**Product**
A rack drive for one axis of a woodworking machine: a servo motor with a planetary gearbox and a pinion, delivered as one unit.

**Who needs it**
- Builders of CNC woodworking centres, who bolt it to a carriage.
- Their service dealers, who replace drives in dusty workshops and want to change the motor without opening the gearbox.

**Volume**
- 1,500 a year.

**Performance**
- Thrust at the rack: 410 N continuous, 2,000 N in short peaks.
- Carriage speed: at least 3.5 m/s.
- Motor power 1.7 kW at 426 V from the machine's inverter; ratio 5:1.
- Gearbox lost motion at the rack: 0.15 mm at most.
- Position steps at the rack: 0.01 mm or finer.
- The axis is horizontal, with no load to hold at standstill.

**Must fit**
- Rack: helical, normal module 2.5, 19.53°, left-hand. Its reference line lies 32.6 mm from the centre of the carriage plate's bore, its middle 31 mm beyond the plate's seating face.
- Carriage plate: 80 mm bore, four M6 threads on a 101 mm circle, screws fitted from the motor side. The mesh must be adjustable by ±0.25 mm.
- Motor to gearbox: IEC flange FF100 (spigot 80 mm, four 7 mm holes on 100 mm), plain shaft 19 × 40 mm.
- Inverter: block-shaped currents; it expects three rotor-position signals and a speed voltage. The CNC expects RS422 pulses at 5 V.
- Cables: M23 plugs.

**Size and mass**
- Length 570 mm at most.
- Within 75 mm of the bore's centre all round, and 90 mm on the side where the motor cables arrive, plugs not counted.
- 13 kg at most, so that one fitter can lift it.

**Environment**
- Wood dust, IP64, halls up to 40 °C, continuous duty.

**Our shop**
We turn, mill, grind, cut gears, work sheet metal, wind and assemble. Regular suppliers cover castings, forgings, profiles, mouldings, rubber, heat treatment, coatings, electronics and catalogue parts.

# The design

**1. Pinion teeth follow from the fixed rack distance**
Twenty-four teeth of module 2.5 at 19.53° give a pitch radius of 31.83 mm. A profile shift of 0.3 adds 0.75 mm and puts the axis at 32.58 mm, where the rack needs it. With 23 teeth the shift would be 0.84, which narrows the hardened tips to about 1 mm; with 25 it would be −0.22, which thins the roots and asks for more torque. One turn moves the carriage 200 mm.

**2. What the rack asks of the motor**
- Continuous: 410 N × 0.0318 m = 13.0 N m at the pinion. Through 5:1 at 97 % that is 2.69 N m. The two lip seals typically drag about 0.1 N m more at the motor, which makes 2.79.
- Peak: 2,000 N needs 13.1 N m from the motor.
- Speed: 3.5 m/s is 1,050 rpm at the pinion and 5,250 rpm at the motor.

I rate the motor at 2.95 N m and 6,000 rpm, with 15 N m peak. That peak gives 73 N m at the pinion, or 2,290 N, and I size the load path for it.

**3. Setting the mesh without losing the spigot**
Straight slots would let the drive slide toward the rack, but the 80 mm spigot could no longer locate it. I use an eccentric flange instead: its spigot lies 1 mm off the gearbox axis, along the rack. Four curved slots let the drive turn ±19°, which moves the pinion by 1 × sin 19° = 0.33 mm either way. The slots are centred on the flats of the 80 mm square gearbox, so the screw heads clear it from end to end. The price is that the sockets swing with the drive.

**4. Holding an overhung pinion**
The pinion's middle lies 36 mm beyond the nearer output bearing. Two 32005 taper roller bearings sit back to back across a 4 mm shoulder. With the reactions taken at mid-width, 19.1 mm apart, the nearer one carries 2,290 × 62.6 / 19.1 = 7.5 kN at peak, before the helix's thrust. Its static rating is over 30 kN. Two 6005 ball bearings in the same length would see 6.6 kN, about their full static rating.

A ground spacer and a KM5 locknut set the preload. Carrier and output shaft are one piece of 42CrMo4. At its 22.6 mm thread relief the peak thrust alone gives a bending stress of 2,290 × 38.4 / 1,133 = 78 MPa; torque, notch and fatigue are still to be added. The pinion's 0.02 mm press fit holds about 200 N m; a key backs it up.

**5. A gear stage that leaves the plate's screws free**
A 5:1 stage needs a ring with four times the sun's teeth, so sun 20, planets 30, ring 80. At module 1 the ring's roots lie at 82.5 mm; with 3 mm each of ring and barrel wall the barrel grows to 94.5 mm. The M6 heads on the 101 mm circle reach in to 91 mm, so they would foul it. Module 0.8 gives a 78 mm barrel.

Four planets space evenly, since (20 + 80) / 4 is whole; three would not. At peak each sun mesh carries 15 / 0.008 / 4 = 469 N over a 14 mm face, roughly 130 MPa at the tooth root.

**6. Motor core and rotor**
The winding gives 65.5 V per 1,000 rpm, hence 0.625 N m/A: 4.8 A makes 3.0 N m, and 6,000 rpm makes 393 V, inside the 426 V supply. The stator core is 120 mm long with a 46 mm bore. With 110 mm the same current would allow a rating of only 2.7 N m, and (2.7 − 0.1) × 5 × 0.97 / 0.0318 leaves 397 N at the rack, 13 N short. Twenty-four samarium-cobalt magnets sit in four rings, each turned 5° from the next, which spreads them evenly over one slot pitch of 20°. At 6,000 rpm a magnet pulls outward with 0.0129 × 0.0205 × 628² = 104 N, so an aramid band holds them. The running gap is 0.5 mm.

**7. An aluminium frame that stays tight when hot**
Steel is nearly three times as dense, so the frame is aluminium. I expect it to run at about 100 °C.
- The stator core is 0.1 mm over its bore. At 200 °C the housing opens by 80 × 23e-6 × 180 = 0.33 mm and drops over it. At 100 °C about 0.03 mm of grip remains, so a 3 mm pin secures the core.
- The steel ring gear is 0.09 mm over the barrel's bore. A knurl takes the torque when heat eases that fit.
- Four M5 tie screws run through the housing's hollow corners.

**8. Joining motor and gearbox**
The motor's shaft is plain, so friction has to carry the torque. A slit hub clamps its 19 mm with one M6 screw: 0.12 × 9,000 N × 0.019 m gives about 20 N m against the 15 N m peak. The hub has its own bearing in the gearbox, so the motor comes off and the gears stay closed.

**9. Signals and cables**
Hall sensors and a tachogenerator share one magnet ring in the rear shield and serve the inverter. A separate rear encoder with 1,500 lines gives 7,500 lines per 200 mm, or 0.007 mm when all edges are counted. It runs at 150 kHz at 6,000 rpm; its read head allows 300.

Power and signal leave through two M23 sockets beside the motor, the encoder through a third on its can. About 50 mm of slack in the other leads lets each motor insert be wired outside its shell; the earth lead is screwed down last. The axis holds no load, so I fit no brake.

**10. Dust out, grease in**
Motor and encoder joints have O-rings or flat gaskets. Two 30 × 47 × 7 lip seals close the gearbox, which has no regreasing point. How long the grease and the input lip last at 100 °C and 9.4 m/s must still be worked out. The seals are FKM because of the heat.

**Making, at 1,500 a year**
- Stator housing: 6063 profile, sawn and bored. 1,500 × 0.187 m is 281 m a year, enough for a die, which forms the hollow corners.
- Shields, cover, adapter, step plate, rear block, barrel: turned and milled from solid. No casting tools or draft, but more chips; pocket corners need cutter radii.
- Sun, planets, pinion: 16MnCr5, hobbed and hardened, with ground bores and seats. Teeth stay unground.
- Ring gear: broached from 42CrMo4 at 30 HRC, with no later quench to warp it.
- Magnet spacers: moulded in PPS-GF40.
- Bought: core, magnets, bearings, seals, sockets, coupling, read head, code disc, fasteners.

**Assembly and service**
1. Wind the core, shrink it into the housing, pin it.
2. Build, magnetise and balance the rotor; fit it to the front shield, then into the stator.
3. Add the rear shield and tie screws, then tacho, Hall board and sockets. Time the tacho hub and lock its nut.
4. Fit coupling, cover and encoder; tighten the coupling through the side hole.
5. Build carrier and barrel, set the preload, close with the rear block, fit flange and pinion, then step plate and adapter.
6. Slide the gearbox onto the motor, tighten four M6 screws, then the clamp through its plugged hole. Service reverses this step.

**Check against the brief**
- 410 N continuous: not yet shown. At an assumed 97 %, and with the lip seals' drag taken off, (2.95 − 0.1) × 5 × 0.97 / 0.0318 = 435 N, only 6 % over; the motor's losses must be calculated, and efficiency, drag and heating at 40 °C measured, before release.
- 2,000 N peak: the motor's torque gives 2,290 N, but 2,000 N takes 13.1 / 0.625 = 21 A; the buyer must say whether the inverter supplies it. Hub clamp to be tested.
- 3.5 m/s: met, 4.0 m/s. 426 V, 5:1: met. 1.7 kW continuous: 2.95 N m gives it at 5,500 rpm; to be tested, with the heating.
- Lost motion 0.15 mm: to be tested. Tooth play of 0.05 mm at 20 mm radius gives 0.08 mm at the rack; with bearing play I estimate 0.11. Unground teeth are the trade-off, in noise too; if the play exceeds 0.15 mm, they must be ground.
- Position steps: met, 0.007 mm.
- Mesh ±0.25 mm: met, ±0.33 mm.
- Rack: met, 32.58 mm and 31 mm. Plate and IEC flange: met, 80 mm spigots, 101 and 100 mm hole circles, 19 × 40 mm shaft. Plugs: met, three M23 sockets. Signals: open; the circuits of the Hall and encoder boards aren't in the model yet and must be designed.
- Length: met, 528 mm. Radius: met, 65 mm. Cable side: met, 82 mm. The encoder's plug needs further room beyond its socket, which ends 53 mm from the motor axis.
- 13 kg: estimated at 10.4 to 11.9 kg, to be weighed.
- IP64: not yet met. The clamp hub's room has only plain metal joints and a snap-in plug, and from there only the front bearing's own seals keep dust out of the motor. Those aren't dust-tight, so a shaft seal, or gaskets and a dust-tight plug for that room, must be added and the drive then tested.
- Motor change with the gearbox closed: met.
- Weak spot: the read head is rated to 100 °C, about the frame's temperature. This needs the encoder's own temperature calculated and, if no margin is left, a hotter-rated head.

design.py (build123d, millimetres) builds the pieces and their assembly, and ends with product, the parts list, where each made piece names the folder of its shop programs. Its other words: bodies: what moves as one, the first standing still; joins: how the copies of a body hold; joints: a tree, each at 0 in the pose drawn; couples: gears, screws, belts and cables; cables: drawn only; order: each copy with the way it comes from, and how far; show: about six seconds of the product at work; stands: false if it is held, hung or bolted down; mounted: what a wall, door or bench holds; planet: wheels on a carrier; part_of: the larger machine; yearly: how many are made in a year; spec: the ratings, loads, sizes and flows of such a product; drives: what moves each axis; tools: tool points with their payload; tolerances: datums, sizes and fits that matter, by piece. Part 1 of 3:

FILE: design.py
"""Rack drive: pulse encoder, servo motor, 5:1 planetary gearbox and helical pinion on one upright axis.

A turned section is a list of (diameter, z) corners; a third number is a chamfer, or a radius if it is a Round.
"""

import math
from functools import cache

from build123d import *


class Round(float):
    """A corner of a turned section that takes this radius in place of a chamfer."""


def circle_of(d, count, start=0):
    """Evenly spaced (x, y) places on a pitch circle."""
    turns = [math.radians(start + 360 * k / count) for k in range(count)]
    return [(d / 2 * math.cos(a), d / 2 * math.sin(a)) for a in turns]


def corners_of(x, y):
    return [(x, y), (-x, y), (-x, -y), (x, -y)]


# ---- Fits and standard sizes
PLAY = 0.03  # a pilot is this much under its bore
PRESS = 0.04  # a pressed shaft is this much over its bore
SHRINK = 0.1  # the stator pack is ground this much over its bore, and goes into the housing while that is at 200 C
NIP = 0.2  # what a clamp holds stands this much proud of the clamp's seat
K5 = 0.01  # a bearing seat is this much over the bore of its ring
PITCH = {2: 0.4, 2.5: 0.45, 3: 0.5, 4: 0.7, 5: 0.8, 6: 1, 8: 1.25}  # ISO 261
CLEAR = {2: 2.4, 2.5: 2.9, 3: 3.4, 4: 4.5, 5: 5.5, 6: 6.6, 8: 9}  # ISO 273
CAP_HEAD = {2.5: (4.5, 2), 3: (5.5, 2.5), 4: (7, 3), 5: (8.5, 4), 6: (10, 5)}  # ISO 4762: head, key
SUNK_HEAD = 2.24  # ISO 10642: head over shank
LOCK_WASHER_T = 1.6  # DIN 7980, M5 and M6
DOWEL_D, DOWEL_MOUTH = 3, 0.3  # ISO 2338, and the lead-in of its hole
DOWEL_SLOT_L, DOWEL_SLOT_W = 4, DOWEL_D + PLAY  # where a pilot or a first dowel centres a piece, the next dowel stands in a slot and only sets the angle
CORD, CORD_GROOVE_W, CORD_GROOVE_DEPTH = 1.5, 2, 1.2  # O-rings on the pilots, squeezed by a fifth
BORE_CLIP_T, BORE_CLIP_GROOVE, BORE_CLIP_SLOT = 1.75, 49.5, 1.85  # DIN 472 47 x 1.75
SHAFT_CLIPS = {6: (0.7, 5.7, 0.8), 20: (1.2, 19, 1.3), 25: (1.2, 23.9, 1.3)}  # DIN 471: ring, groove, slot
BEARING_OD = 47  # 6204, 6005, 32005 and both lip seals
BEARING_STOP_D = 41
SEAL_D, SEAL_W = 30, 7  # DIN 3760 30 x 47 x 7
POCKET_R = 5.2  # inside corners of milled pockets
SWING = 136  # over the corners of the motor's square

# ---- Lengths along the axis, and the height at which each piece begins
ENCODER_L, COVER_L, COVER_GASKET_T, REAR_SHIELD_L, HOUSING_L, FRONT_SHIELD_L = 70, 24.6, 0.4, 38, 187, 27
ADAPTER_L, STEP_L, BLOCK_L, BARREL_L, FLANGE_T, FLANGE_PILOT_L, PINION_GAP, PINION_W = 24, 13, 20, 62, 12, 10, 5, 32
Z_COVER = ENCODER_L
Z_REAR_SHIELD = Z_COVER + COVER_L + COVER_GASKET_T
Z_HOUSING = Z_REAR_SHIELD + REAR_SHIELD_L
Z_FRONT_SHIELD = Z_HOUSING + HOUSING_L
Z_ADAPTER = Z_FRONT_SHIELD + FRONT_SHIELD_L
Z_STEP = Z_ADAPTER + ADAPTER_L
Z_BLOCK = Z_STEP + STEP_L
Z_BARREL = Z_BLOCK + BLOCK_L
Z_FLANGE = Z_BARREL + BARREL_L
Z_NOSE = Z_FLANGE + FLANGE_T + FLANGE_PILOT_L
Z_PINION = Z_NOSE + PINION_GAP

# ---- Motor frame
MOTOR_SQUARE, ARM_W, ARM_R, CHANNEL_D, CHANNEL_R = 96, 64, 4, 11.4, 1.5
MOTOR_PCD, MOTOR_HOLE, MOTOR_PILOT_D, MOTOR_PILOT_L = 100, 7, 80, 3  # IEC 60072 flange FF100
MOTOR_FLANGE_T, MOTOR_FLANGE_R = 8, 8
MOTOR_BOLTS = circle_of(MOTOR_PCD, 4, 45)
TIE_SCREWS = corners_of(39.8, 21.6)  # clear of the extruded walls of the housing's hollow corners
TIE_SCREW_L, TIE_THREAD_L, TIE_TAP, TIE_WASHER_T = 200, 22, 11, 1  # 3 N m give 3.5 kN: 80 MPa under the washer, and 145 when the frame is 80 K warmer
TIE_GLAND_D, TIE_GLAND = 6.6, 1.3  # an O-ring shuts each hole, which opens into the housing's hollow corner, and keeps the washer on its screw
FRAME_DOWEL, FRAME_DOWEL_DEEP = (44, 0), 5
STATOR_OD, STATOR_BORE, STACK_L, REAR_BORE = 80, 46, 120, 78
HOUSING_WALL, HOUSING_RIB, PROFILE_BORE = 2.3, 16, 76.5  # hollow corners
SHIELD_PILOT_L, SHIELD_GROOVE_Z = 5, 1.6
STACK_Z = (HOUSING_L - STACK_L) / 2
Z_STACK = Z_HOUSING + STACK_Z
STATOR_PIN_ANGLE, STATOR_PIN_R, STATOR_PIN_L = 90, 37.5, 10  # through the back wall into the yoke over a tooth; it holds the pack at any heat
HOUSING_SECTION = [(REAR_BORE, 0, 0.7), (SWING, 0), (SWING, HOUSING_L), (STATOR_OD, HOUSING_L, 0.7), (STATOR_OD, STACK_Z), (REAR_BORE, STACK_Z)]

FRONT_WEB_T, FRONT_ROOM_D, FRONT_HUB_D, FRONT_HUB_Z = 4, 74, 53, 5.5
FRONT_BEARING_Z, FRONT_BEARING_W = 9, 14
Z_FRONT_BEARING = Z_FRONT_SHIELD + FRONT_BEARING_Z
FRONT_TOP = FRONT_SHIELD_L + MOTOR_PILOT_L
FRONT_SHIELD_SECTION = [
    (FRONT_ROOM_D, -SHIELD_PILOT_L), (STATOR_OD - PLAY, -SHIELD_PILOT_L, 0.6), (STATOR_OD - PLAY, 0), (SWING, 0), (SWING, FRONT_SHIELD_L),
    (MOTOR_PILOT_D - K5, FRONT_SHIELD_L), (MOTOR_PILOT_D - K5, FRONT_TOP, 0.5), (BEARING_OD, FRONT_TOP, 0.5),
    (BEARING_OD, FRONT_BEARING_Z), (BEARING_STOP_D, FRONT_BEARING_Z), (BEARING_STOP_D, FRONT_HUB_Z), (FRONT_ROOM_D, FRONT_HUB_Z)]

REAR_WEB_Z, REAR_ROOM_D, REAR_RING_ID, REAR_HUB_D, REAR_HUB_L = 34.5, 70, 71.5, 42, 13
REAR_POCKETS, REAR_RIB_W, DOWEL_BOSS_D = [(90, 53.6), (50, 88.4)], 8, 7
REAR_BEARING_OD, REAR_BEARING_W, REAR_SHAFT_HOLE = 35, 11, 24
WAVE_H, WAVE_FREE, WAVE_T, WAVE_SINK = 2, 3.8, 0.46, 0.3  # tolerances and heat take up to 0.9 of the washer's travel, and 48 N remain
Z_REAR_BEARING = Z_HOUSING + WAVE_H
TACHO_OD, TACHO_BORE, TACHO_L, TACHO_Z, TACHO_SEAT_OD, TACHO_STOP_D = 50, 26, 10, 18, 55, 47
TACHO_SCREWS, TACHO_TAP, TACHO_BOSS_D = circle_of(58, 3, 30), 10, 7.5
COVER_SCREWS, COVER_TAP = circle_of(78, 4, 45), 11.5
COVER_DOWELS, COVER_DOWEL_DEEP = circle_of(86, 2), 5.5
EARTH_RIB = 225
EARTH_SCREW, EARTH_TAP, EARTH_ANGLE, TERMINAL_T, TERMINAL_L, EARTH_WASHER_T = circle_of(61, 1, EARTH_RIB), 8.5, 285, 0.75, 12, 0.5
REAR_WEB_T = REAR_SHIELD_L - REAR_WEB_Z
LEAD_WINDOWS, LEAD_WINDOW_D, LEAD_GROMMET_BORE = [(-12.5, -29), (12.5, -29)], 7, 5.4
PAD_Y, PAD_Z, PAD_OPENING = -47, REAR_SHIELD_L / 2, 14
REAR_PILOT_TOP, REAR_TOP = REAR_SHIELD_L + SHIELD_PILOT_L, REAR_SHIELD_L + REAR_HUB_L
REAR_SHIELD_SECTION = [
    (REAR_SHAFT_HOLE, REAR_WEB_Z), (TACHO_STOP_D, REAR_WEB_Z), (TACHO_STOP_D, TACHO_Z + TACHO_L - NIP), (TACHO_OD, TACHO_Z + TACHO_L - NIP), (TACHO_OD, TACHO_Z, 0.4),
    (REAR_ROOM_D, TACHO_Z), (REAR_ROOM_D, 0), (SWING, 0), (SWING, REAR_SHIELD_L), (REAR_BORE - PLAY, REAR_SHIELD_L), (REAR_BORE - PLAY, REAR_PILOT_TOP, 0.6),
    (REAR_HUB_D, REAR_PILOT_TOP), (REAR_HUB_D, REAR_TOP, 0.4), (REAR_BEARING_OD, REAR_TOP, 0.5), (REAR_BEARING_OD, REAR_SHIELD_L), (REAR_SHAFT_HOLE, REAR_SHIELD_L)]

COVER_FLOOR, COVER_POCKETS, COVER_BOSS_D = 5, [(90.4, 54), (54, 90.4)], 11
CLAMP_BOSS_D, CLAMP_BOSS_Z, CLAMP_TAP = 7, 8.5, 6  # these threads are blind, since they lie outside the O-ring
COVER_EDGE, COVER_SINK_D, COVER_SINK = 0.7, 8, 4.5
COVER_GASKET_SHEET, BASE_GASKET_SHEET = 0.5, 1
COUPLING_HOLE_D, COUPLING_HOLE_Z, GROMMET_D, GROMMET_T = 7, 9.5, 11, 1.2

# ---- Connector block and sockets
SOCKET_X, SOCKET_Y = 15, -17  # from the middle of the block's seat
ELBOW_W, ELBOW_H, SCALLOP_AT, SCALLOP_R, NECK_D = 23.6, 29, 12.4, 6.8, 22.4
POWER_NECK_L, SIGNAL_NECK_L, RIDGE_W, RIDGE_H = 20.5, 16.5, 0.8, 0.3
NECKS = [(-SOCKET_X, POWER_NECK_L), (SOCKET_X, SIGNAL_NECK_L)]
BASE_W, BASE_L, BASE_T, BASE_R, BASE_GASKET_T = 63, 36, 2.6, 2.5, 0.8
BASE_SCREWS, BASE_TAP = corners_of(28.5, 15), 5.5
SOCKET_TAIL_D, SOCKET_TAIL_L, SOCKET_TAP, ELBOW_FLOOR = 18, 7, 9, -5  # M18 x 1
SOCKET_THREAD, SOCKET_D, SOCKET_BORE, INSERT_D, INSERT_STEP = 23, 22, 19.5, 15, 3  # M23 x 1 receptacles
SIGNAL_TAIL, LEAD_SLEEVE_L, LEAD_SLEEVE_REACH = 9, 10, 5
POWER_TAIL, POWER_SHROUD, CRIMP_ROOM_D = 5, 10, 2.6  # each power crimp ends deep in a cavity of its own: over 5 of air and 7 of creepage to metal
CODING_R, CODING_NOTCHES = 8.9, 12  # an insert goes into its tightened shell at the notch that sets its key
POWER_PINS = [(0, 0), *circle_of(10.4, 5, 90)]
EARTH_PIN = POWER_PINS[2]
SIGNAL_PINS = [*circle_of(4.6, 3, 90), *circle_of(11.6, 9, 90)]
Y_BASE, Z_BASE = PAD_Y - BASE_GASKET_T, Z_REAR_SHIELD + PAD_Z

# ---- Stator and rotor
SLOTS, TOOTH_W, SLOT_MOUTH, SLOT_IN_D, SLOT_OUT_D, LINER_T = 18, 4, 2, 48, 69, 0.25
LINER_CUFF, HEAD_GAP, HEAD_L, HEAD_OD, HEAD_ID = 5, 5.5, 24, 71, 50  # 5 of creepage at the slots' ends, and over 3 of air round the taped heads
POLES, MAGNET_RINGS, MAGNET_ARC, CORE_D, MAGNET_D, BAND_D = 6, 4, 50, 38, 44, 45
SKEW, MAGNET_SPACER_T, SPACER_TOOTH_H, SPACER_TOOTH_ARC = 360 / SLOTS / MAGNET_RINGS, 1, 3, 9.5
SPACER_GATE_X = MAGNET_D / 2 - 0.8  # a flat on the spacer's rim keeps the gate's vestige, 0.5 at most, under the band
MAGNET_PITCH = (STACK_L + MAGNET_SPACER_T) / MAGNET_RINGS
MAGNET_L = MAGNET_PITCH - MAGNET_SPACER_T
SLEEVE_L, BALANCE_T, CORE_SEAT_D = STACK_L / 2, 4, 22
BALANCE_BORE = CORE_SEAT_D - 0.03  # the aluminium rings are shrunk on at 200 C, and stay tight on the hot rotor
BALANCE_HOLES = circle_of(35, 12)  # M4, for set screws of 5 g mm each
Z_SHAFT, SHAFT_END_D, SHAFT_END_L = 88, 19, 40  # IEC 60072 shaft end 19 x 40
STUB_D, STUB_FLAT, STUB_FLAT_L, STUB_L, TACHO_SEAT_D, SHAFT_TAP = 6, 2.5, 8.5, 9, 12, 16
# The tacho hub reaches through the Hall board: it is turned by its flats to time the motor, and a nut clamps it to the shaft's shoulder
Z_TACHO_HUB, TACHO_HUB_L, TACHO_HUB_D, TACHO_HUB_END_T, TACHO_FLATS, TACHO_FLAT_L = 101.5, 25.5, 18, 4, 16, 3.5
TACHO_NUT_M, TACHO_NUT_PITCH, TACHO_NUT_AF, TACHO_NUT_T, TACHO_THREAD_L, TACHO_NECK_L = 8, 0.75, 13, 4, 7, 9.5  # ISO 4035 M8 x 0.75
TACHO_MAGNET_Z, TACHO_MAGNET_D, TACHO_MAGNET_L = 7.5, 25, 16
TACHO_MAGNET_END, TACHO_HUB_HOLE = TACHO_MAGNET_Z + TACHO_MAGNET_L, TACHO_NUT_M + 0.4
SHAFT_SECTION = [(d, z - Z_SHAFT, *edge) for d, z, *edge in [
    (0, Z_SHAFT), (STUB_D - PLAY / 2, Z_SHAFT, 0.4), (STUB_D - PLAY / 2, Z_SHAFT + STUB_L),
    (TACHO_NUT_M, Z_SHAFT + STUB_L, 0.5), (TACHO_NUT_M, Z_SHAFT + STUB_L + TACHO_NECK_L),
    (TACHO_SEAT_D - PLAY, Z_SHAFT + STUB_L + TACHO_NECK_L, 0.6), (TACHO_SEAT_D - PLAY, Z_TACHO_HUB + TACHO_HUB_L),
    (15 + K5, Z_TACHO_HUB + TACHO_HUB_L, 0.3), (15 + K5, Z_REAR_BEARING + REAR_BEARING_W),
    (19, Z_REAR_BEARING + REAR_BEARING_W, 0.3), (19, Z_STACK - 2 * BALANCE_T),
    (CORE_SEAT_D + PRESS, Z_STACK - 2 * BALANCE_T, 0.8), (CORE_SEAT_D + PRESS, Z_STACK + STACK_L + BALANCE_T),
    (25, Z_STACK + STACK_L + BALANCE_T, 0.3), (25, Z_FRONT_BEARING, 0.3), (20 + K5, Z_FRONT_BEARING), (20 + K5, Z_ADAPTER - 1),
    (SHAFT_END_D - K5, Z_ADAPTER), (SHAFT_END_D - K5, Z_ADAPTER + SHAFT_END_L, 0.8), (0, Z_ADAPTER + SHAFT_END_L)]]
ROTOR_SLEEVE_SECTION = [(CORE_SEAT_D, 0, 0.6), (CORE_D, 0, 0.3), (CORE_D, SLEEVE_L, 0.3), (CORE_SEAT_D, SLEEVE_L, 0.6)]
BALANCE_RING_SECTION = [(BALANCE_BORE, 0, 0.5), (MAGNET_D, 0, 0.3), (MAGNET_D, BALANCE_T, 0.3), (BALANCE_BORE, BALANCE_T, 0.5)]
TACHO_HUB_SECTION = [
    (TACHO_HUB_HOLE, 0), (TACHO_HUB_D - 2 * PLAY, 0, 0.4), (TACHO_HUB_D - 2 * PLAY, TACHO_MAGNET_END), (21, TACHO_MAGNET_END), (21, TACHO_HUB_L, 0.3),
    (TACHO_SEAT_D, TACHO_HUB_L, 0.3), (TACHO_SEAT_D, TACHO_HUB_END_T), (TACHO_HUB_HOLE, TACHO_HUB_END_T)]
TACHO_CLAMP_L, TACHO_HEAD_L = 6, 4
TACHO_CLAMP_SECTION = [(CLEAR[3], 0), (6, 0, 0.3), (6, 3.2), (11, 3.2, 0.3), (11, TACHO_CLAMP_L, 0.3), (CLEAR[3], TACHO_CLAMP_L)]
BOARD_T, BOARD_HOLE, PIN_HOLE = 1.6, 3.2, 0.8
HALL_BOARD_D, HALL_BOARD_BORE, HALL_R, HALL_ANGLES, HALL_PLUG_R, HALL_PLUG_ANGLE = 66, 19, 12.5, (50, 90, 130), 26, 305
HALL_BOARD_FLAT, HALL_PLUG_H = 25.5, 7.5  # the flat leaves the earth screw in the open; the plug stands on the side toward the cover
TACHO_PINS = circle_of(38, 30, 200)[:4]
Z_TACHO = Z_REAR_SHIELD + TACHO_Z - NIP
Z_HALL_BOARD = Z_TACHO - TACHO_CLAMP_L - BOARD_T
Z_COUPLING, COUPLING_D, COUPLING_L, COUPLING_HUB_L = 76.5, 15, 20, 6

# ---- Encoder
CAN_D, CAN_L, CAN_WALL, CAN_FLOOR, CAN_R = 62, 62.5, 3.5, 2, 2
CAN_BORE = CAN_D - 2 * CAN_WALL
Z_BODY, CAN_SCREW_Z, CAN_SCREW_ANGLES, CAN_SINK_D, CAN_SINK = 48, 54.5, (35, 155, 275), 4.3, 1.4
SYNCHRO_D, SYNCHRO_T, SYNCHRO_GROOVE_D, ENCODER_PILOT_D, ENCODER_PILOT_L = 58, 3, 52, 50, 4.5  # synchro flange 58
SYNCHRO_HOLES, SYNCHRO_TAP = circle_of(42, 3, 90), 6
STANDOFF_TAP, READER_TAP, CAN_SCREW_TAP = 7.2, 7, 4.8
SMALL_BEARING_OD, SMALL_BEARING_W, UPPER_BEARING_Z = 19, 6, 20
BODY_L, BODY_SKIRT = ENCODER_L - Z_BODY, CAN_L - Z_BODY
BODY_SEAL_Z, PILOT_SEAL_Z = 1.8, BODY_L + 1.2  # the can's O-ring lies inside its screws
CAN_SECTION = [(0, 0), (CAN_D, 0, Round(CAN_R)), (CAN_D, CAN_L, 0.3), (CAN_BORE, CAN_L, 0.6), (CAN_BORE, CAN_FLOOR), (0, CAN_FLOOR)]
BODY_SECTION = [
    (SMALL_BEARING_OD, 0, 0.4), (CAN_BORE - PLAY, 0, 0.5), (CAN_BORE - PLAY, BODY_SKIRT), (CAN_D, BODY_SKIRT), (CAN_D, BODY_L - 2 * SYNCHRO_T),
    (SYNCHRO_D, BODY_L - 2 * SYNCHRO_T), (SYNCHRO_D, BODY_L, 0.3), (ENCODER_PILOT_D - PLAY, BODY_L), (ENCODER_PILOT_D - PLAY, BODY_L + ENCODER_PILOT_L, 0.5),
    (SMALL_BEARING_OD, BODY_L + ENCODER_PILOT_L, 0.4), (SMALL_BEARING_OD, UPPER_BEARING_Z), (16, UPPER_BEARING_Z), (16, SMALL_BEARING_W), (SMALL_BEARING_OD, SMALL_BEARING_W)]
COVER_SECTION = [(ENCODER_PILOT_D, 0, 0.6), (SWING, 0), (SWING, COVER_L), (ENCODER_PILOT_D, COVER_L)]
Z_SPINDLE, SPINDLE_L, SPINDLE_FLAT_L, DISC_D, DISC_BORE, DISC_T, DISC_SEAT = 42.5, 41.5, 7.5, 38, 10, 1, 1.5
Z_SPINDLE_CLIP = Z_BODY + UPPER_BEARING_Z + SMALL_BEARING_W
SPINDLE_SECTION = [
    (0, 0), (DISC_BORE - 2 * PLAY, 0, 0.3), (DISC_BORE - 2 * PLAY, DISC_SEAT), (16, DISC_SEAT), (16, 4.5, 0.3), (9, 4.5), (9, Z_BODY - Z_SPINDLE),
    (STUB_D + K5 / 2, Z_BODY - Z_SPINDLE), (STUB_D + K5 / 2, Z_SPINDLE_CLIP - Z_SPINDLE), (STUB_D - PLAY / 2, Z_SPINDLE_CLIP - Z_SPINDLE), (STUB_D - PLAY / 2, SPINDLE_L, 0.4), (0, SPINDLE_L)]
READER_H, READER_SCREWS = 10.2, [(22, -7.8), (22, 7.8)]
READER_PINS = [(22, y) for y in (-4, -2, 0, 2, 4)]
STANDOFFS, STANDOFF_L, ENCODER_BOARD_D, ENCODER_PLUG_X = corners_of(13, 19), 15, 54, -6
WIRE_NOTCH_X, WIRE_NOTCH_W, WIRE_NOTCH_R = -12, 24, 3  # the board leaves 17 of free run behind every pin of the socket
Z_ENCODER_BOARD = Z_BODY - STANDOFF_L
OUTLET_Z, OUTLET_HOLE, OUTLET_FLANGE, OUTLET_SEAT, OUTLET_STEP, OUTLET_REACH = 30, 16, 25, 33.5, 38, 53
OUTLET_SCREWS, OUTLET_SPOT_D, OUTLET_SPOT_X, OUTLET_GASKET_T = corners_of(9.9, 9.9), 3, 28.8, 0.4
CLAMP_SCREWS, CLAMP_LIP = corners_of(*circle_of(68.4, 1, 30)[0]), 2
ENCODER_CLAMP_SECTION = [(CLEAR[3], 0), (15, 0, 0.3), (15, CLAMP_LIP), (10, CLAMP_LIP), (10, CLAMP_LIP + SYNCHRO_T - NIP, 0.3), (CLEAR[3], CLAMP_LIP + SYNCHRO_T - NIP)]
FILM_T, LABEL_ANGLE, LABEL_ARC, LABEL_Z, LABEL_L, STICKER_D, STICKER_Z = 0.15, 289, 90, 25, 37, 21, 329
TAG_ANGLE, TAG_ARC, TAG_Z, TAG_L, TAG_R = 205, 59, 5, 51, 2

# ---- Gearbox frame
ADAPTER_D, STEP_SQUARE, STEP_D, GEAR_SQUARE, GEAR_D, BARREL_D = 122, 85, 112, 80, 103, 78
GROOVE_W, GROOVE_DEPTH, GROOVE_PITCH = 0.8, 0.3, 2.2
ADAPTER_GROOVES = [1.8 + k * GROOVE_PITCH for k in range(10)]
NECK_L = 10
STEP_GROOVES = [2.8 + k * GROOVE_PITCH for k in range(4)]
BLOCK_GROOVES = [NECK_L + 1.3 + k * GROOVE_PITCH for k in range(4)]
ACCESS_X, ACCESS_Z, ACCESS_D, ACCESS_DEEP = 19, 14, 16, 22
PLUG_L, KEY_HOLE_D, ACCESS_MOUTH = 7, 13, 0.4  # the plug stops on a step
BEAD_D, BEAD_Z, BEAD_W, BEAD_FLANK = 16.8, 2.5, 1.5, 30  # the soft plug snaps into a groove, whose sloping outer flank lets it out again
BEAD_RAMP = (BEAD_D - ACCESS_D) / 2 / math.tan(math.radians(BEAD_FLANK))
STEP_BORE, STEP_PILOT_L, ADAPTER_WEB_Z, STEP_PCD = 56, 4, 17, 68
ADAPTER_SCREWS, STEP_SCREWS, STEP_SINK_D, STEP_SINK = circle_of(STEP_PCD, 4), circle_of(STEP_PCD, 4, 45), 9.5, 5.5
STEP_DOWEL = circle_of(STEP_PCD, 1, 112.5)
ADAPTER_TAP, NECK_TAP = 13, 10.5
MOTOR_SEAT_D = MOTOR_PILOT_D + 0.1  # E8 round the motor's j6 pilot: the clamp hub centres the shaft
ADAPTER_SECTION = [
    (MOTOR_SEAT_D, 0, 0.5), (ADAPTER_D, 0), (ADAPTER_D, ADAPTER_L), (STEP_BORE - PLAY, ADAPTER_L), (STEP_BORE - PLAY, ADAPTER_L + STEP_PILOT_L, 0.5),
    (52, ADAPTER_L + STEP_PILOT_L), (52, ADAPTER_WEB_Z), (77.5, ADAPTER_WEB_Z), (77.5, MOTOR_PILOT_L + 0.5), (MOTOR_SEAT_D, MOTOR_PILOT_L + 0.5)]
STEP_SECTION = [(STEP_BORE, 0, 0.6), (STEP_D, 0), (STEP_D, STEP_L), (STEP_BORE, STEP_L, 0.6)]
BLOCK_PILOT_D, BLOCK_PILOT_L, BLOCK_SEAL_Z, BLOCK_BEARING_Z, BLOCK_BEARING_W, BLOCK_GROOVE_Z = 73, 5, 4, 6, 12, BLOCK_L + 1.3
BLOCK_SECTION = [
    (BEARING_OD, -STEP_PILOT_L, 0.6), (STEP_BORE - PLAY, -STEP_PILOT_L, 0.5), (STEP_BORE - PLAY, 0), (BARREL_D, 0), (BARREL_D, NECK_L, Round(1)),
    (GEAR_D, NECK_L), (GEAR_D, BLOCK_L), (BLOCK_PILOT_D - PLAY, BLOCK_L), (BLOCK_PILOT_D - PLAY, BLOCK_L + BLOCK_PILOT_L, 0.5), (BEARING_OD, BLOCK_L + BLOCK_PILOT_L, 0.5),
    (BEARING_OD, BLOCK_BEARING_Z), (BEARING_STOP_D, BLOCK_BEARING_Z), (BEARING_STOP_D, BLOCK_SEAL_Z), (BEARING_OD, BLOCK_SEAL_Z)]
BARREL_SCREWS, FOOT_SCREWS = circle_of(93, 4, 45), circle_of(90, 4, 45)
BARREL_FLANGE_T, FOOT_T, BARREL_BLEND, BARREL_LINES, BARREL_LINE_W, BARREL_LINE_DEPTH = 6, 7, 1, (32, 43), 0.6, 0.2
NOSE_D, NOSE_Z, CUP_STOP_Z, CUP_STOP_T = 66, Z_NOSE - Z_BARREL, 50, 4
TAPER_W, CONE_W = 15.1, 14.94  # 32005 overall and its cone, each at the middle of its ISO 492 tolerance
CUP_SEAT_D = BEARING_OD - PLAY  # N7
RING_OD, RING_Z, RING_STOP_Z = 72, BLOCK_PILOT_L + 0.2, 29  # the ring's knurl passes freely through the seat of the block's pilot
BARREL_SECTION = [
    (BLOCK_PILOT_D, 0, 0.7), (GEAR_D, 0), (GEAR_D, BARREL_L), (NOSE_D - PLAY, BARREL_L), (NOSE_D - PLAY, NOSE_Z, 0.6), (CUP_SEAT_D, NOSE_Z, 0.8),
    (CUP_SEAT_D, CUP_STOP_Z + CUP_STOP_T), (BEARING_STOP_D, CUP_STOP_Z + CUP_STOP_T), (BEARING_STOP_D, CUP_STOP_Z), (CUP_SEAT_D, CUP_STOP_Z),
    (CUP_SEAT_D, 36, 0.6), (63, 36), (63, RING_STOP_Z), (RING_OD, RING_STOP_Z), (RING_OD, RING_Z + 0.9), (BLOCK_PILOT_D, RING_Z)]
PLATE_T, PLATE_ARC, PLATE_H, PLATE_R, PLATE_Z, PLATE_PIN_D, PLATE_HOLE = 0.8, 62, 22, 1.5, 18, 2, 2.3
PLATE_PIN_ANGLES, PLATE_PIN_DEEP = (243, 297), 2.3  # blind, so that the gear room stays shut
FLANGE_D, FLANGE_PILOT_D = 114, 80
ECCENTRIC = (1, 0)  # along the rack, so that turning the flange in its seat moves the pinion 0.33 into or out of mesh
INDEX_MARK, INDEX_D = (43, 0), 3  # a dimple on the flange's thick side, which points along the rack
SLOT_PCD, SLOT_W, SLOT_ARC = 101, CLEAR[6], 38  # centred on the barrel's flats, which M6 heads and washers clear from end to end
FLANGE_SECTION = [(0, 0), (FLANGE_D, 0, 0.6), (FLANGE_D, FLANGE_T, 0.6), (FLANGE_PILOT_D - PLAY, FLANGE_T), (FLANGE_PILOT_D - PLAY, FLANGE_T + FLANGE_PILOT_L, 0.8), (0, FLANGE_T + FLANGE_PILOT_L)]

# ---- Gears
MODULE, SUN_TEETH, PLANET_TEETH, PLANETS, BACKLASH, PRESSURE = 0.8, 20, 30, 4, 0.025, 20  # the teeth leave 8 arcmin at the pinion once the ring is pressed in
RING_TEETH = SUN_TEETH + 2 * PLANET_TEETH
RATIO = 1 + RING_TEETH / SUN_TEETH
PLANET_PLACES = circle_of(MODULE * (SUN_TEETH + PLANET_TEETH), PLANETS)
PLANET_W, NEEDLE_OD, PIN_D, PIN_L, THRUST_T, END_PLAY, NEEDLE_L = 14, 14, 10, 24, 0.5, 0.2, 12
PLANET_BORE = NEEDLE_OD - PLAY / 2  # the seat of an HK1012, in the upper half of N7, since its needles run on an m6 pin
PIN_SEAT, RING_PIN_SEAT, PIN_VENT_D = 5.2, 4.2, 6  # each pin lies between two shoulders, with room for the longest that ISO 8734 allows
RING_PIN_BORE, PIN_POSITION = PIN_D + PLAY, 0.015  # the pins are pressed into the carrier, and its ring slips over all four; both have their seats bored in one set-up
PLANET_TIP, SUN_TIP = MODULE * (PLANET_TEETH + 2), MODULE * (SUN_TEETH + 2)
PLANET_SECTION = [(PLANET_BORE, 0, 0.4), (PLANET_TIP, 0, 0.3), (PLANET_TIP, PLANET_W, 0.3), (PLANET_BORE, PLANET_W, 0.4)]
RING_L, RING_PILOT_D, RING_PRESS = RING_STOP_Z - RING_Z, 62, 0.09  # tight in the barrel up to 125 C
RING_KNURL_L = 8  # a straight knurl on the end that goes in last cuts its own splines in the barrel, at any angle; drawn plain
RING_SECTION = [(RING_PILOT_D, 0), (RING_OD + RING_PRESS, 0, 0.3), (RING_OD + RING_PRESS, RING_L, 0.8), (RING_PILOT_D, RING_L)]
Z_RING = Z_BARREL + RING_Z
Z_HUB, COLLAR_D, COLLAR_L, HUB_L, HUB_BORE_L, SUN_SHANK_D, SUN_SHANK_L = Z_ADAPTER + 6, 48, 16, 53, 35, 12, 16
SUN_SEAT_D, HUB_SEAT_D = SUN_SHANK_D + 0.03, 25.002  # the sun's shank swells the hub's bearing seat to m5
HUB_BEARING_Z = Z_BLOCK + BLOCK_BEARING_Z - Z_HUB
HUB_SECTION = [
    (SHAFT_END_D, 0, 0.8), (COLLAR_D, 0, 0.5), (COLLAR_D, COLLAR_L, 0.5), (SEAL_D, COLLAR_L), (SEAL_D, HUB_BEARING_Z, 1), (HUB_SEAT_D, HUB_BEARING_Z),
    (HUB_SEAT_D, HUB_L, 0.6), (SUN_SHANK_D, HUB_L, 0.5), (SUN_SHANK_D, HUB_BORE_L), (SHAFT_END_D, HUB_BORE_L)]
CLAMP_X, CLAMP_SEAT, CLAMP_SINK_D, SLIT_W, SLIT_SAW_D, SLIT_FLOOR = 17, 7, 11, 1.5, 63, 8
COUNTER_D, COUNTER_HOLES = 7, [circle_of(38, 1, a)[0] for a in (133, 192)]  # they balance the slits and the clamp screw's seat
Z_SUN, SUN_FACE_Z, SUN_L = Z_HUB + HUB_L - SUN_SHANK_L, 24.5, 39.7
SUN_SECTION = [
    (0, 0), (SUN_SEAT_D, 0, 0.8), (SUN_SEAT_D, SUN_SHANK_L), (13.8, SUN_SHANK_L), (13.8, SUN_FACE_Z), (SUN_TIP, SUN_FACE_Z, 0.3), (SUN_TIP, SUN_L, 0.5), (0, SUN_L)]
Z_CARRIER, CARRIER_D, CARRIER_PLATE_Z, CARRIER_RING_T, POCKET_D, CENTRE_POCKET_D = Z_BARREL + 11, 61, 22, 5, 26.6, 40
POST_L = PLANET_W + 2 * THRUST_T + END_PLAY
SUN_RECESS_D, SUN_RECESS = 20, 1  # in the carrier's floor, so that the sun's end runs free when the motor's shaft has pushed the hub home
POST_SCREWS, POST_TAP = circle_of(49.6, PLANETS, 45), 9
Z_PLANET = Z_CARRIER + THRUST_T + END_PLAY / 2
Z_CUPS = Z_BARREL + CUP_STOP_Z
Z_LOCKNUT, LOCKNUT_D, LOCKNUT_T, LOCKNUT_PITCH = Z_CUPS + CUP_STOP_T + TAPER_W, 38, 7, 1.5  # KM5, M25 x 1.5
Z_SEAL_SLEEVE, SLEEVE_SEAL_Z = Z_LOCKNUT + LOCKNUT_T, 7.5  # the end screw draws pinion and sleeve against the locknut
THREAD_END = Z_SEAL_SLEEVE - 0.5 - Z_CARRIER
# Each spacer is ground to the measured gap between its own two cones, 4 to 4.7, less 0.03 of preload; drawn for bearings of mean width
SPACER_L, SPACER_BLANK_L = CUP_STOP_T + 2 * (TAPER_W - CONE_W), 4.9
SPACER_SECTION = [(25.05, 0, 0.3), (30, 0, 0.3), (30, SPACER_L, 0.3), (25.05, SPACER_L, 0.3)]
OUTPUT_D, PINION_HUB_L, WASHER_D, WASHER_T, END_TAP = 22, 29, 34, 6, 16.5
CARRIER_L = Z_PINION + PINION_HUB_L - 0.5 - Z_CARRIER
RELIEF_Z, RELIEF_W, RELIEF_D = Z_LOCKNUT - 2.5 - Z_CARRIER, 2.5, 22.6
CARRIER_SECTION = [
    (0, 0), (CARRIER_D, 0, 0.3), (CARRIER_D, CARRIER_PLATE_Z, 0.5), (29, CARRIER_PLATE_Z), (29, Z_CUPS - TAPER_W - Z_CARRIER), (25 + K5, Z_CUPS - TAPER_W - Z_CARRIER),
    (25 + K5, RELIEF_Z + 0.5), (25, RELIEF_Z + 2), (25, THREAD_END, 0.8), (OUTPUT_D - K5, THREAD_END), (OUTPUT_D - K5, CARRIER_L, 0.8), (0, CARRIER_L)]
CARRIER_RING_SECTION = [(19, 0, 0.3), (CARRIER_D, 0, 0.3), (CARRIER_D, CARRIER_RING_T, 0.3), (19, CARRIER_RING_T, 0.3)]
SEAL_SLEEVE_L = Z_PINION - Z_SEAL_SLEEVE
SEAL_SLEEVE_SECTION = [(OUTPUT_D, 0, 0.5), (SEAL_D, 0, 0.8), (SEAL_D, SEAL_SLEEVE_L, 0.3), (OUTPUT_D, SEAL_SLEEVE_L, 0.3)]
KEY_W, KEY_L, KEY_SHAFT_DEPTH, KEY_HUB_DEPTH, Z_KEY = 6, 25, 3.5, 2.8, Z_PINION + 14  # DIN 6885 A 6 x 6 x 25
PINION_MODULE, PINION_TEETH, PINION_HELIX, PINION_SHIFT, PINION_BACKLASH = 2.5, 24, 19.53, 0.3, 0.1
PINION_PITCH_D = PINION_MODULE * PINION_TEETH / math.cos(math.radians(PINION_HELIX))
PINION_TIP = PINION_PITCH_D + 2 * PINION_MODULE * (1 + PINION_SHIFT)
PINION_BORE = OUTPUT_D - K5 - PRESS / 2  # P6, fitted warm: the fit holds about 200 N m without play, and the key backs it up
PINION_SECTION = [(PINION_BORE, 0, 0.5), (PINION_TIP, 0, 1), (PINION_TIP, PINION_W, 1), (WASHER_D + 2, PINION_W, 0.5), (WASHER_D + 2, PINION_HUB_L, Round(0.6)), (PINION_BORE, PINION_HUB_L, 0.5)]
WASHER_SECTION = [(CLEAR[8], 0), (WASHER_D, 0, 0.5), (WASHER_D, WASHER_T, 1), (8 * SUNK_HEAD, WASHER_T), (CLEAR[8], WASHER_T - (8 * SUNK_HEAD - CLEAR[8]) / 2)]

BASE = (Align.CENTER, Align.CENTER, Align.MIN)
TOP = (Align.CENTER, Align.CENTER, Align.MAX)


# ---- Places
def down(points, z):
    """Places on a face that looks up, for holes and screws that go down."""
    return [Pos(x, y, z) for x, y in points]


def up(points, z):
    """Places on a face that looks down, for holes and screws that go up."""
    return [Pos(x, y, z) * Rot(180, 0, 0) for x, y in points]


def inward(angle, radius, z, across=0):
    """A place on the side, for a hole or screw that goes in toward the axis."""
    return Rot(0, 0, angle) * Pos(radius, across, z) * Rot(0, 90, 0)


# ---- Sketches and cutters
def outline_of(section):
    """A section's corners as (radius, z, arc centre or None), with chamfers and rounds worked in."""
    points, out = [Vector(c[0] / 2, c[1]) for c in section], []
    for k, (corner, here) in enumerate(zip(section, points)):
        if len(corner) == 2:
            out.append((here.X, here.Y, None))
            continue
        a, b = (here + (p - here).normalized() * float(corner[2]) for p in (points[k - 1], points[(k + 1) % len(points)]))
        centre = a + b - here
        out += [(a.X, a.Y, None), (b.X, b.Y, (centre.X, centre.Y) if isinstance(corner[2], Round) else None)]
    return out


def half_section(section):
    points = outline_of(section)
    with BuildSketch(Plane.XZ) as sketch:
        with BuildLine():
            for a, b in zip(points[-1:] + points, points):
                if b[2]:
                    centre, chord = Vector(b[2]), (Vector(a[:2]) + Vector(b[:2])) / 2
                    ThreePointArc(a[:2], centre + (chord - centre).normalized() * (Vector(a[:2]) - centre).length, b[:2])
                else:
                    Line(a[:2], b[:2])
        make_face()
    return sketch.sketch


def band(inner, outer, z, width):
    """The section of a plain ring or of a groove."""
    return half_section([(inner, z), (outer, z), (outer, z + width), (inner, z + width)])


def cord_groove(d, z):
    return band(d - 2 * CORD_GROOVE_DEPTH, d + 1, z, CORD_GROOVE_W)


def clip_groove(d, z):
    return band(SHAFT_CLIPS[d][1], d + 1, z, SHAFT_CLIPS[d][2])


@cache
def turned(*section):
    with BuildPart() as part:
        revolve(half_section(section), Axis.Z)
    return part.part


def drill_depth(d, deep):
    return deep + 2 * PITCH[d]


def tap_hole(d, deep):
    """A blind thread, with the tap drill running on under it."""
    core, floor = d - PITCH[d], drill_depth(d, deep)
    return turned((0, 0), (d, 0), (d, -deep), (core, -deep), (core, -floor), (0, -floor - 0.18 * core))


def plain_hole(d, deep):
    return turned((0, 0), (d, 0), (d, -deep), (0, -deep))


def dowel_hole(deep):
    """Reamed H7, with a lead-in."""
    return turned((0, 0), (DOWEL_D + 2 * DOWEL_MOUTH, 0), (DOWEL_D, -DOWEL_MOUTH), (DOWEL_D, -deep - 0.6), (0, -deep - 0.6 - 0.3 * DOWEL_D))


def dowel_slot(deep):
    """Milled along x, with a lead-in."""
    with BuildPart() as slot:
        with BuildSketch():
            SlotOverall(DOWEL_SLOT_L, DOWEL_SLOT_W)
        extrude(amount=-deep)
        with BuildSketch():
            SlotOverall(DOWEL_SLOT_L + 2 * DOWEL_MOUTH, DOWEL_SLOT_W + 2 * DOWEL_MOUTH)
        extrude(amount=-DOWEL_MOUTH, taper=45)
    return slot.part


def sunk_hole(d, deep, sink_d, sink):
    return turned((0, 0), (sink_d, 0), (sink_d, -sink), (d, -sink), (d, -deep), (0, -deep))


def motor_outline(z=0, inset=0, corner=ARM_R):
    """The motor's cross-shaped section, with a round channel for a flange screw in each corner."""
    with BuildSketch(Plane.XY.offset(z)) as sketch:
        Rectangle(MOTOR_SQUARE - 2 * inset, ARM_W - 2 * inset)
        Rectangle(ARM_W - 2 * inset, MOTOR_SQUARE - 2 * inset)
        Rectangle(ARM_W, ARM_W)
        with Locations(MOTOR_BOLTS):
            Circle(CHANNEL_D / 2 + inset, mode=Mode.SUBTRACT)
        tips = lambda v: max(abs(v.X), abs(v.Y)) > MOTOR_SQUARE / 2 - inset - 0.01
        lips = sketch.vertices().filter_by(lambda v: not tips(v))
        fillet(sketch.vertices().filter_by(tips), corner)
        fillet(sketch.vertices().filter_by(lambda v: any((Vector(v) - Vector(lip)).length < 0.01 for lip in lips)), CHANNEL_R)
    return sketch.sketch


def corner_voids(z, wall, inner_d, keep_out):
    """The hollows between the round bore and the cross-shaped outside; keep_out is the width of a rib at each arm's middle."""
    with BuildSketch(Plane.XY.offset(z)) as sketch:
        add(motor_outline(0, wall, 2))
        Circle(inner_d / 2, mode=Mode.SUBTRACT)
        Rectangle(keep_out, 2 * MOTOR_SQUARE, mode=Mode.SUBTRACT)
        Rectangle(2 * MOTOR_SQUARE, keep_out, mode=Mode.SUBTRACT)
        offset(amount=-1.4)
        offset(amount=1.4)
    return sketch.sketch


def toothed(module, teeth, outer, inner, thin, shift=0, helix=0, turn=0):
    """An involute outline between two diameters, with the middle of a tooth at the angle turn."""
    slant = math.cos(math.radians(helix))
    pitch_r, angle = module * teeth / slant / 2, math.atan(math.tan(math.radians(PRESSURE)) / slant)
    base_r, involute = pitch_r * math.cos(angle), lambda a: math.tan(a) - a
    half = (math.pi / 2 + 2 * shift * math.tan(math.radians(PRESSURE))) / teeth - thin / 2 / pitch_r + involute(angle)
    low = max(inner / 2, base_r)
    flank = [(r, half - involute(math.acos(base_r / r))) for r in (low + (outer / 2 - low) * (k / 4) ** 1.5 for k in range(5))]
    edges = []
    for k in range(teeth):
        at = lambda r, a: Vector(r, 0).rotate(Axis.Z, turn + 360 * k / teeth + math.degrees(a))
        root, gap = flank[0][1], 2 * math.pi / teeth
        edges += [Edge.make_spline([at(r, side * a) for r, a in flank]) for side in (-1, 1)]
        edges.append(Edge.make_three_point_arc(at(outer / 2, -flank[-1][1]), at(outer / 2, 0), at(outer / 2, flank[-1][1])))
        edges.append(Edge.make_three_point_arc(at(inner / 2, root), at(inner / 2, gap / 2), at(inner / 2, gap - root)))
        if low > inner / 2:
            edges += [Edge.make_line(at(inner / 2, side * root), at(low, side * root)) for side in (-1, 1)]
    return Face(Wire(edges))


def spur_outline(teeth):
    return toothed(MODULE, teeth, MODULE * (teeth + 2) + 0.2, MODULE * (teeth - 2.5), BACKLASH)


def ring_outline():
    return toothed(MODULE, RING_TEETH, MODULE * (RING_TEETH + 2.5), MODULE * (RING_TEETH - 2), -BACKLASH, turn=180 / RING_TEETH)


def flat_grooves(square, heights):
    """Fine grooves across the four flats."""
    with BuildSketch(*[Plane.XY.offset(z) for z in heights]) as sketch:
        Rectangle(square + 2, square + 2)
        Rectangle(square - 2 * GROOVE_DEPTH, square - 2 * GROOVE_DEPTH, mode=Mode.SUBTRACT)
    return sketch.sketch


# ---- Output side
def keyway_outline():
    with BuildSketch() as keyway:
        RectangleRounded(OUTPUT_D / 2 + KEY_HUB_DEPTH, KEY_W, 0.5, align=(Align.MIN, Align.CENTER))
    return keyway.sketch

@cache
def make_pinion():
    twist = math.degrees(2 * PINION_W * math.tan(math.radians(PINION_HELIX)) / PINION_PITCH_D)
    root = PINION_TIP - 4.5 * PINION_MODULE
    teeth = toothed(PINION_MODULE, PINION_TEETH, PINION_TIP + 0.2, root, PINION_BACKLASH, PINION_SHIFT, PINION_HELIX)
    with BuildPart() as pinion:
        revolve(half_section(PINION_SECTION), Axis.Z)
        add(Solid.extrude_linear_with_rotation(teeth, (0, 0, 0), (0, 0, PINION_W), twist), mode=Mode.INTERSECT)
        extrude(keyway_outline(), PINION_W, dir=(0, 0, 1), mode=Mode.SUBTRACT)
    return pinion.part


@cache
def make_pinion_washer():
    with BuildPart() as washer:
        revolve(half_section(WASHER_SECTION), Axis.Z)
    return washer.part


@cache
def make_seal_sleeve():
    with BuildPart() as sleeve:
        revolve(half_section(SEAL_SLEEVE_SECTION), Axis.Z)
        revolve(band(OUTPUT_D - 1, OUTPUT_D + 2 * CORD_GROOVE_DEPTH, SLEEVE_SEAL_Z, CORD_GROOVE_W), Axis.Z, mode=Mode.SUBTRACT)
    return sleeve.part


@cache
def make_bearing_spacer():
    with BuildPart() as spacer:
        revolve(half_section(SPACER_SECTION), Axis.Z)
    return spacer.part


@cache
def make_eccentric_flange():
    """Its origin lies on the axis of rim and pilot; the gearbox sits off that axis."""
    height = FLANGE_T + FLANGE_PILOT_L
    with BuildPart() as flange:
        revolve(half_section(FLANGE_SECTION), Axis.Z)
        with BuildSketch():
            for k in range(4):
                with BuildLine(mode=Mode.PRIVATE) as path:
                    CenterArc((0, 0), SLOT_PCD / 2, 90 * k - SLOT_ARC / 2, SLOT_ARC)
                SlotArc(path.edge(), SLOT_W)
        extrude(amount=FLANGE_T, mode=Mode.SUBTRACT)
        with Locations(INDEX_MARK):
            Cone(INDEX_D / 2, 0, INDEX_D / 2, align=BASE, mode=Mode.SUBTRACT)
        with Locations((-ECCENTRIC[0], -ECCENTRIC[1], 0)):
            add(turned((0, 0), (NOSE_D + 1, 0), (NOSE_D, 0.5), (NOSE_D, height), (0, height)), mode=Mode.SUBTRACT)
            with Locations(up(FOOT_SCREWS, 0)):
                add(plain_hole(6, FLANGE_T), mode=Mode.SUBTRACT)
    return flange.part


@cache
def make_carrier():
    with BuildPart() as carrier:
        revolve(half_section(CARRIER_SECTION), Axis.Z)
        revolve(band(RELIEF_D, 26, RELIEF_Z, RELIEF_W), Axis.Z, mode=Mode.SUBTRACT)
        with BuildSketch():
            Circle(CENTRE_POCKET_D / 2)
            with Locations(PLANET_PLACES):
                Circle(POCKET_D / 2)
        extrude(amount=POST_L, mode=Mode.SUBTRACT)
        with BuildSketch(Plane.XY.offset(POST_L)):
            Circle(SUN_RECESS_D / 2)
        extrude(amount=SUN_RECESS, mode=Mode.SUBTRACT)
        with Locations(up(PLANET_PLACES, POST_L)):
            add(sunk_hole(PIN_VENT_D, CARRIER_PLATE_Z - POST_L, PIN_D, PIN_SEAT), mode=Mode.SUBTRACT)
        with Locations(up(POST_SCREWS, 0)):
            add(tap_hole(4, POST_TAP), mode=Mode.SUBTRACT)
        with Locations((0, 0, CARRIER_L)):
            add(tap_hole(8, END_TAP), mode=Mode.SUBTRACT)
        with BuildSketch(Plane.YZ.offset(OUTPUT_D / 2 - KEY_SHAFT_DEPTH)):
            with Locations((0, Z_KEY - Z_CARRIER)):
                SlotOverall(KEY_L, KEY_W, rotation=90)
        extrude(amount=KEY_W, mode=Mode.SUBTRACT)
    return carrier.part


@cache
def make_carrier_ring():
    with BuildPart() as ring:
        revolve(half_section(CARRIER_RING_SECTION), Axis.Z)
        with Locations(down(PLANET_PLACES, CARRIER_RING_T)):
            add(sunk_hole(PIN_VENT_D, CARRIER_RING_T, RING_PIN_BORE, RING_PIN_SEAT), mode=Mode.SUBTRACT)
        with Locations(up(POST_SCREWS, 0)):
            CounterSinkHole(CLEAR[4] / 2, 2 * SUNK_HEAD, CARRIER_RING_T, 90)
    return ring.part


@cache
def make_planet():
    with BuildPart() as planet:
        revolve(half_section(PLANET_SECTION), Axis.Z)
        extrude(spur_outline(PLANET_TEETH), PLANET_W, dir=(0, 0, 1), mode=Mode.INTERSECT)
    return planet.part


@cache
def make_sun():
    with BuildPart() as sun:
        revolve(half_section(SUN_SECTION), Axis.Z)
        extrude(spur_outline(SUN_TEETH), SUN_L, dir=(0, 0, 1), mode=Mode.INTERSECT)
    return sun.part


@cache
def make_ring_gear():
    with BuildPart() as ring:
        revolve(half_section(RING_SECTION), Axis.Z)
        extrude(ring_outline(), RING_L, dir=(0, 0, 1), mode=Mode.SUBTRACT)
    return ring.part


@cache
def make_clamp_hub():
    with BuildPart() as hub:
        revolve(half_section(HUB_SECTION), Axis.Z)
        revolve(clip_groove(25, HUB_BEARING_Z + BLOCK_BEARING_W), Axis.Z, mode=Mode.SUBTRACT)
        with BuildSketch(Plane.XZ.offset(CLAMP_SEAT)):
            SlotCenterPoint((COLLAR_D / 2, COLLAR_L / 2), (CLAMP_X, COLLAR_L / 2), CLAMP_SINK_D)
        extrude(amount=COLLAR_D / 2, mode=Mode.SUBTRACT)
        with Locations(inward(270, COLLAR_D / 2, COLLAR_L / 2, CLAMP_X)):
            add(plain_hole(CLEAR[6], COLLAR_D / 2), mode=Mode.SUBTRACT)
            add(plain_hole(6, COLLAR_D), mode=Mode.SUBTRACT)
        with Locations((SLIT_FLOOR + SLIT_SAW_D / 2, 0, COLLAR_L / 2)):
            Cylinder(SLIT_SAW_D / 2, SLIT_W, rotation=(90, 0, 0), mode=Mode.SUBTRACT)
        with Locations((0, 0, COLLAR_L)):  # frees the jaws from the shank
            Box(SEAL_D, 2 * SEAL_D, SLIT_W, align=(Align.MIN, Align.CENTER, Align.MIN), mode=Mode.SUBTRACT)
        with Locations(up(COUNTER_HOLES, 0)):
            add(plain_hole(COUNTER_D, COLLAR_L), mode=Mode.SUBTRACT)
    return hub.part


# ---- Gearbox frame
@cache
def make_barrel():
    waist = [(BARREL_D, BARREL_FLANGE_T, Round(BARREL_BLEND)), (GEAR_D + 2, BARREL_FLANGE_T), (GEAR_D + 2, BARREL_L - FOOT_T), (BARREL_D, BARREL_L - FOOT_T, Round(BARREL_BLEND))]
    with BuildPart() as barrel:
        revolve(half_section(BARREL_SECTION), Axis.Z)
        Box(GEAR_SQUARE, GEAR_SQUARE, NOSE_Z, align=BASE, mode=Mode.INTERSECT)
        revolve(half_section(waist), Axis.Z, mode=Mode.SUBTRACT)
        for z in BARREL_LINES:
            revolve(band(BARREL_D - 2 * BARREL_LINE_DEPTH, GEAR_D, z, BARREL_LINE_W), Axis.Z, mode=Mode.SUBTRACT)
        with Locations(up(BARREL_SCREWS, 0)):
            add(plain_hole(CLEAR[5], BARREL_FLANGE_T), mode=Mode.SUBTRACT)
        with Locations(down(FOOT_SCREWS, BARREL_L)):
            add(plain_hole(CLEAR[6], FOOT_T), mode=Mode.SUBTRACT)
        with Locations([inward(a, BARREL_D / 2, PLATE_Z) for a in PLATE_PIN_ANGLES]):
            add(plain_hole(PLATE_PIN_D, PLATE_PIN_DEEP), mode=Mode.SUBTRACT)
    return barrel.part


@cache
def make_name_plate():
    """Rolled to the barrel; its middle lies on +x."""
    with BuildPart() as plate:
        revolve(band(BARREL_D, BARREL_D + 2 * PLATE_T, -PLATE_H / 2, PLATE_H).rotate(Axis.Z, -PLATE_ARC / 2), Axis.Z, PLATE_ARC)
        fillet(plate.edges().filter_by(GeomType.LINE).filter_by(lambda e: e.length < 2 * PLATE_T), PLATE_R)
        with Locations([inward(a - 270, BARREL_D / 2 + 1, 0) for a in PLATE_PIN_ANGLES]):
            add(plain_hole(PLATE_HOLE, 2), mode=Mode.SUBTRACT)
    return plate.part


@cache
def make_rear_block():
    with BuildPart() as block:
        revolve(half_section(BLOCK_SECTION), Axis.Z)
        Box(GEAR_SQUARE, GEAR_SQUARE, 4 * BLOCK_L, mode=Mode.INTERSECT)
        revolve(cord_groove(BLOCK_PILOT_D, BLOCK_GROOVE_Z), Axis.Z, mode=Mode.SUBTRACT)
        revolve(band(BEARING_STOP_D, BORE_CLIP_GROOVE, BLOCK_BEARING_Z + BLOCK_BEARING_W, BORE_CLIP_SLOT), Axis.Z, mode=Mode.SUBTRACT)
        extrude(flat_grooves(GEAR_SQUARE, BLOCK_GROOVES), GROOVE_W, mode=Mode.SUBTRACT)
        with Locations(down(BARREL_SCREWS, BLOCK_L)):
            add(plain_hole(5, BLOCK_L - NECK_L), mode=Mode.SUBTRACT)
        with Locations(up(STEP_SCREWS, 0)):
            add(tap_hole(5, NECK_TAP), mode=Mode.SUBTRACT)
        with Locations(up(STEP_DOWEL, 0)):
            add(dowel_hole(5), mode=Mode.SUBTRACT)
    return block.part


@cache
def make_step_plate():
    with BuildPart() as plate:
        revolve(half_section(STEP_SECTION), Axis.Z)
        Box(STEP_SQUARE, STEP_SQUARE, STEP_L, align=BASE, mode=Mode.INTERSECT)
        extrude(flat_grooves(STEP_SQUARE, STEP_GROOVES), GROOVE_W, mode=Mode.SUBTRACT)
        with Locations(up(ADAPTER_SCREWS, 0)):
            add(plain_hole(5, STEP_L), mode=Mode.SUBTRACT)
        with Locations(up(STEP_SCREWS, 0)):
            add(sunk_hole(CLEAR[5], STEP_L, STEP_SINK_D, STEP_SINK), mode=Mode.SUBTRACT)
        with Locations(up(STEP_DOWEL, 0)):
            add(dowel_hole(STEP_L), mode=Mode.SUBTRACT)
    return plate.part


@cache
def make_motor_adapter():
    plug_seat = [(0, 0), (ACCESS_D + 2 * ACCESS_MOUTH, 0), (ACCESS_D, -ACCESS_MOUTH), (ACCESS_D, BEAD_RAMP - BEAD_Z), (BEAD_D, -BEAD_Z), (BEAD_D, -BEAD_Z - BEAD_W),
                 (ACCESS_D, -BEAD_Z - BEAD_W), (ACCESS_D, -PLUG_L), (0, -PLUG_L)]
    with BuildPart() as adapter:
        revolve(half_section(ADAPTER_SECTION), Axis.Z)
        Box(MOTOR_SQUARE, MOTOR_SQUARE, 4 * ADAPTER_L, mode=Mode.INTERSECT)
        extrude(flat_grooves(MOTOR_SQUARE, ADAPTER_GROOVES), GROOVE_W, mode=Mode.SUBTRACT)
        with Locations(up(MOTOR_BOLTS, 0)):
            add(tap_hole(6, ADAPTER_TAP), mode=Mode.SUBTRACT)
        with Locations(up(ADAPTER_SCREWS, ADAPTER_WEB_Z)):
            add(plain_hole(CLEAR[5], ADAPTER_L - ADAPTER_WEB_Z), mode=Mode.SUBTRACT)
        with Locations(up(STEP_DOWEL, ADAPTER_WEB_Z)):
            add(plain_hole(DOWEL_D, ADAPTER_L - ADAPTER_WEB_Z), mode=Mode.SUBTRACT)
        with Locations(inward(270, MOTOR_SQUARE / 2, ACCESS_Z, ACCESS_X)):
            add(plain_hole(KEY_HOLE_D, ACCESS_DEEP), mode=Mode.SUBTRACT)  # for the key of the clamp screw
            add(turned(*plug_seat), mode=Mode.SUBTRACT)
    return adapter.part


# ---- Motor frame
def housing_profile():
    with BuildSketch() as profile:
        add(motor_outline())
        add(corner_voids(0, HOUSING_WALL, STATOR_OD + 2 * HOUSING_WALL, HOUSING_RIB), mode=Mode.SUBTRACT)
        Circle(PROFILE_BORE / 2, mode=Mode.SUBTRACT)
    return profile.sketch


@cache
def make_stator_housing():
    with BuildPart() as housing:
        extrude(housing_profile(), HOUSING_L, dir=(0, 0, 1))
        revolve(half_section(HOUSING_SECTION), Axis.Z, mode=Mode.INTERSECT)
        with Locations(up([FRAME_DOWEL], 0) + down([FRAME_DOWEL], HOUSING_L)):
            add(dowel_hole(FRAME_DOWEL_DEEP), mode=Mode.SUBTRACT)
        with Locations(inward(STATOR_PIN_ANGLE, MOTOR_SQUARE / 2, HOUSING_L / 2)):
            add(dowel_hole(STATOR_PIN_L), mode=Mode.SUBTRACT)
    return housing.part


def flange_outline():
    with BuildSketch() as flange:
        RectangleRounded(MOTOR_SQUARE, MOTOR_SQUARE, MOTOR_FLANGE_R)
    return flange.sketch
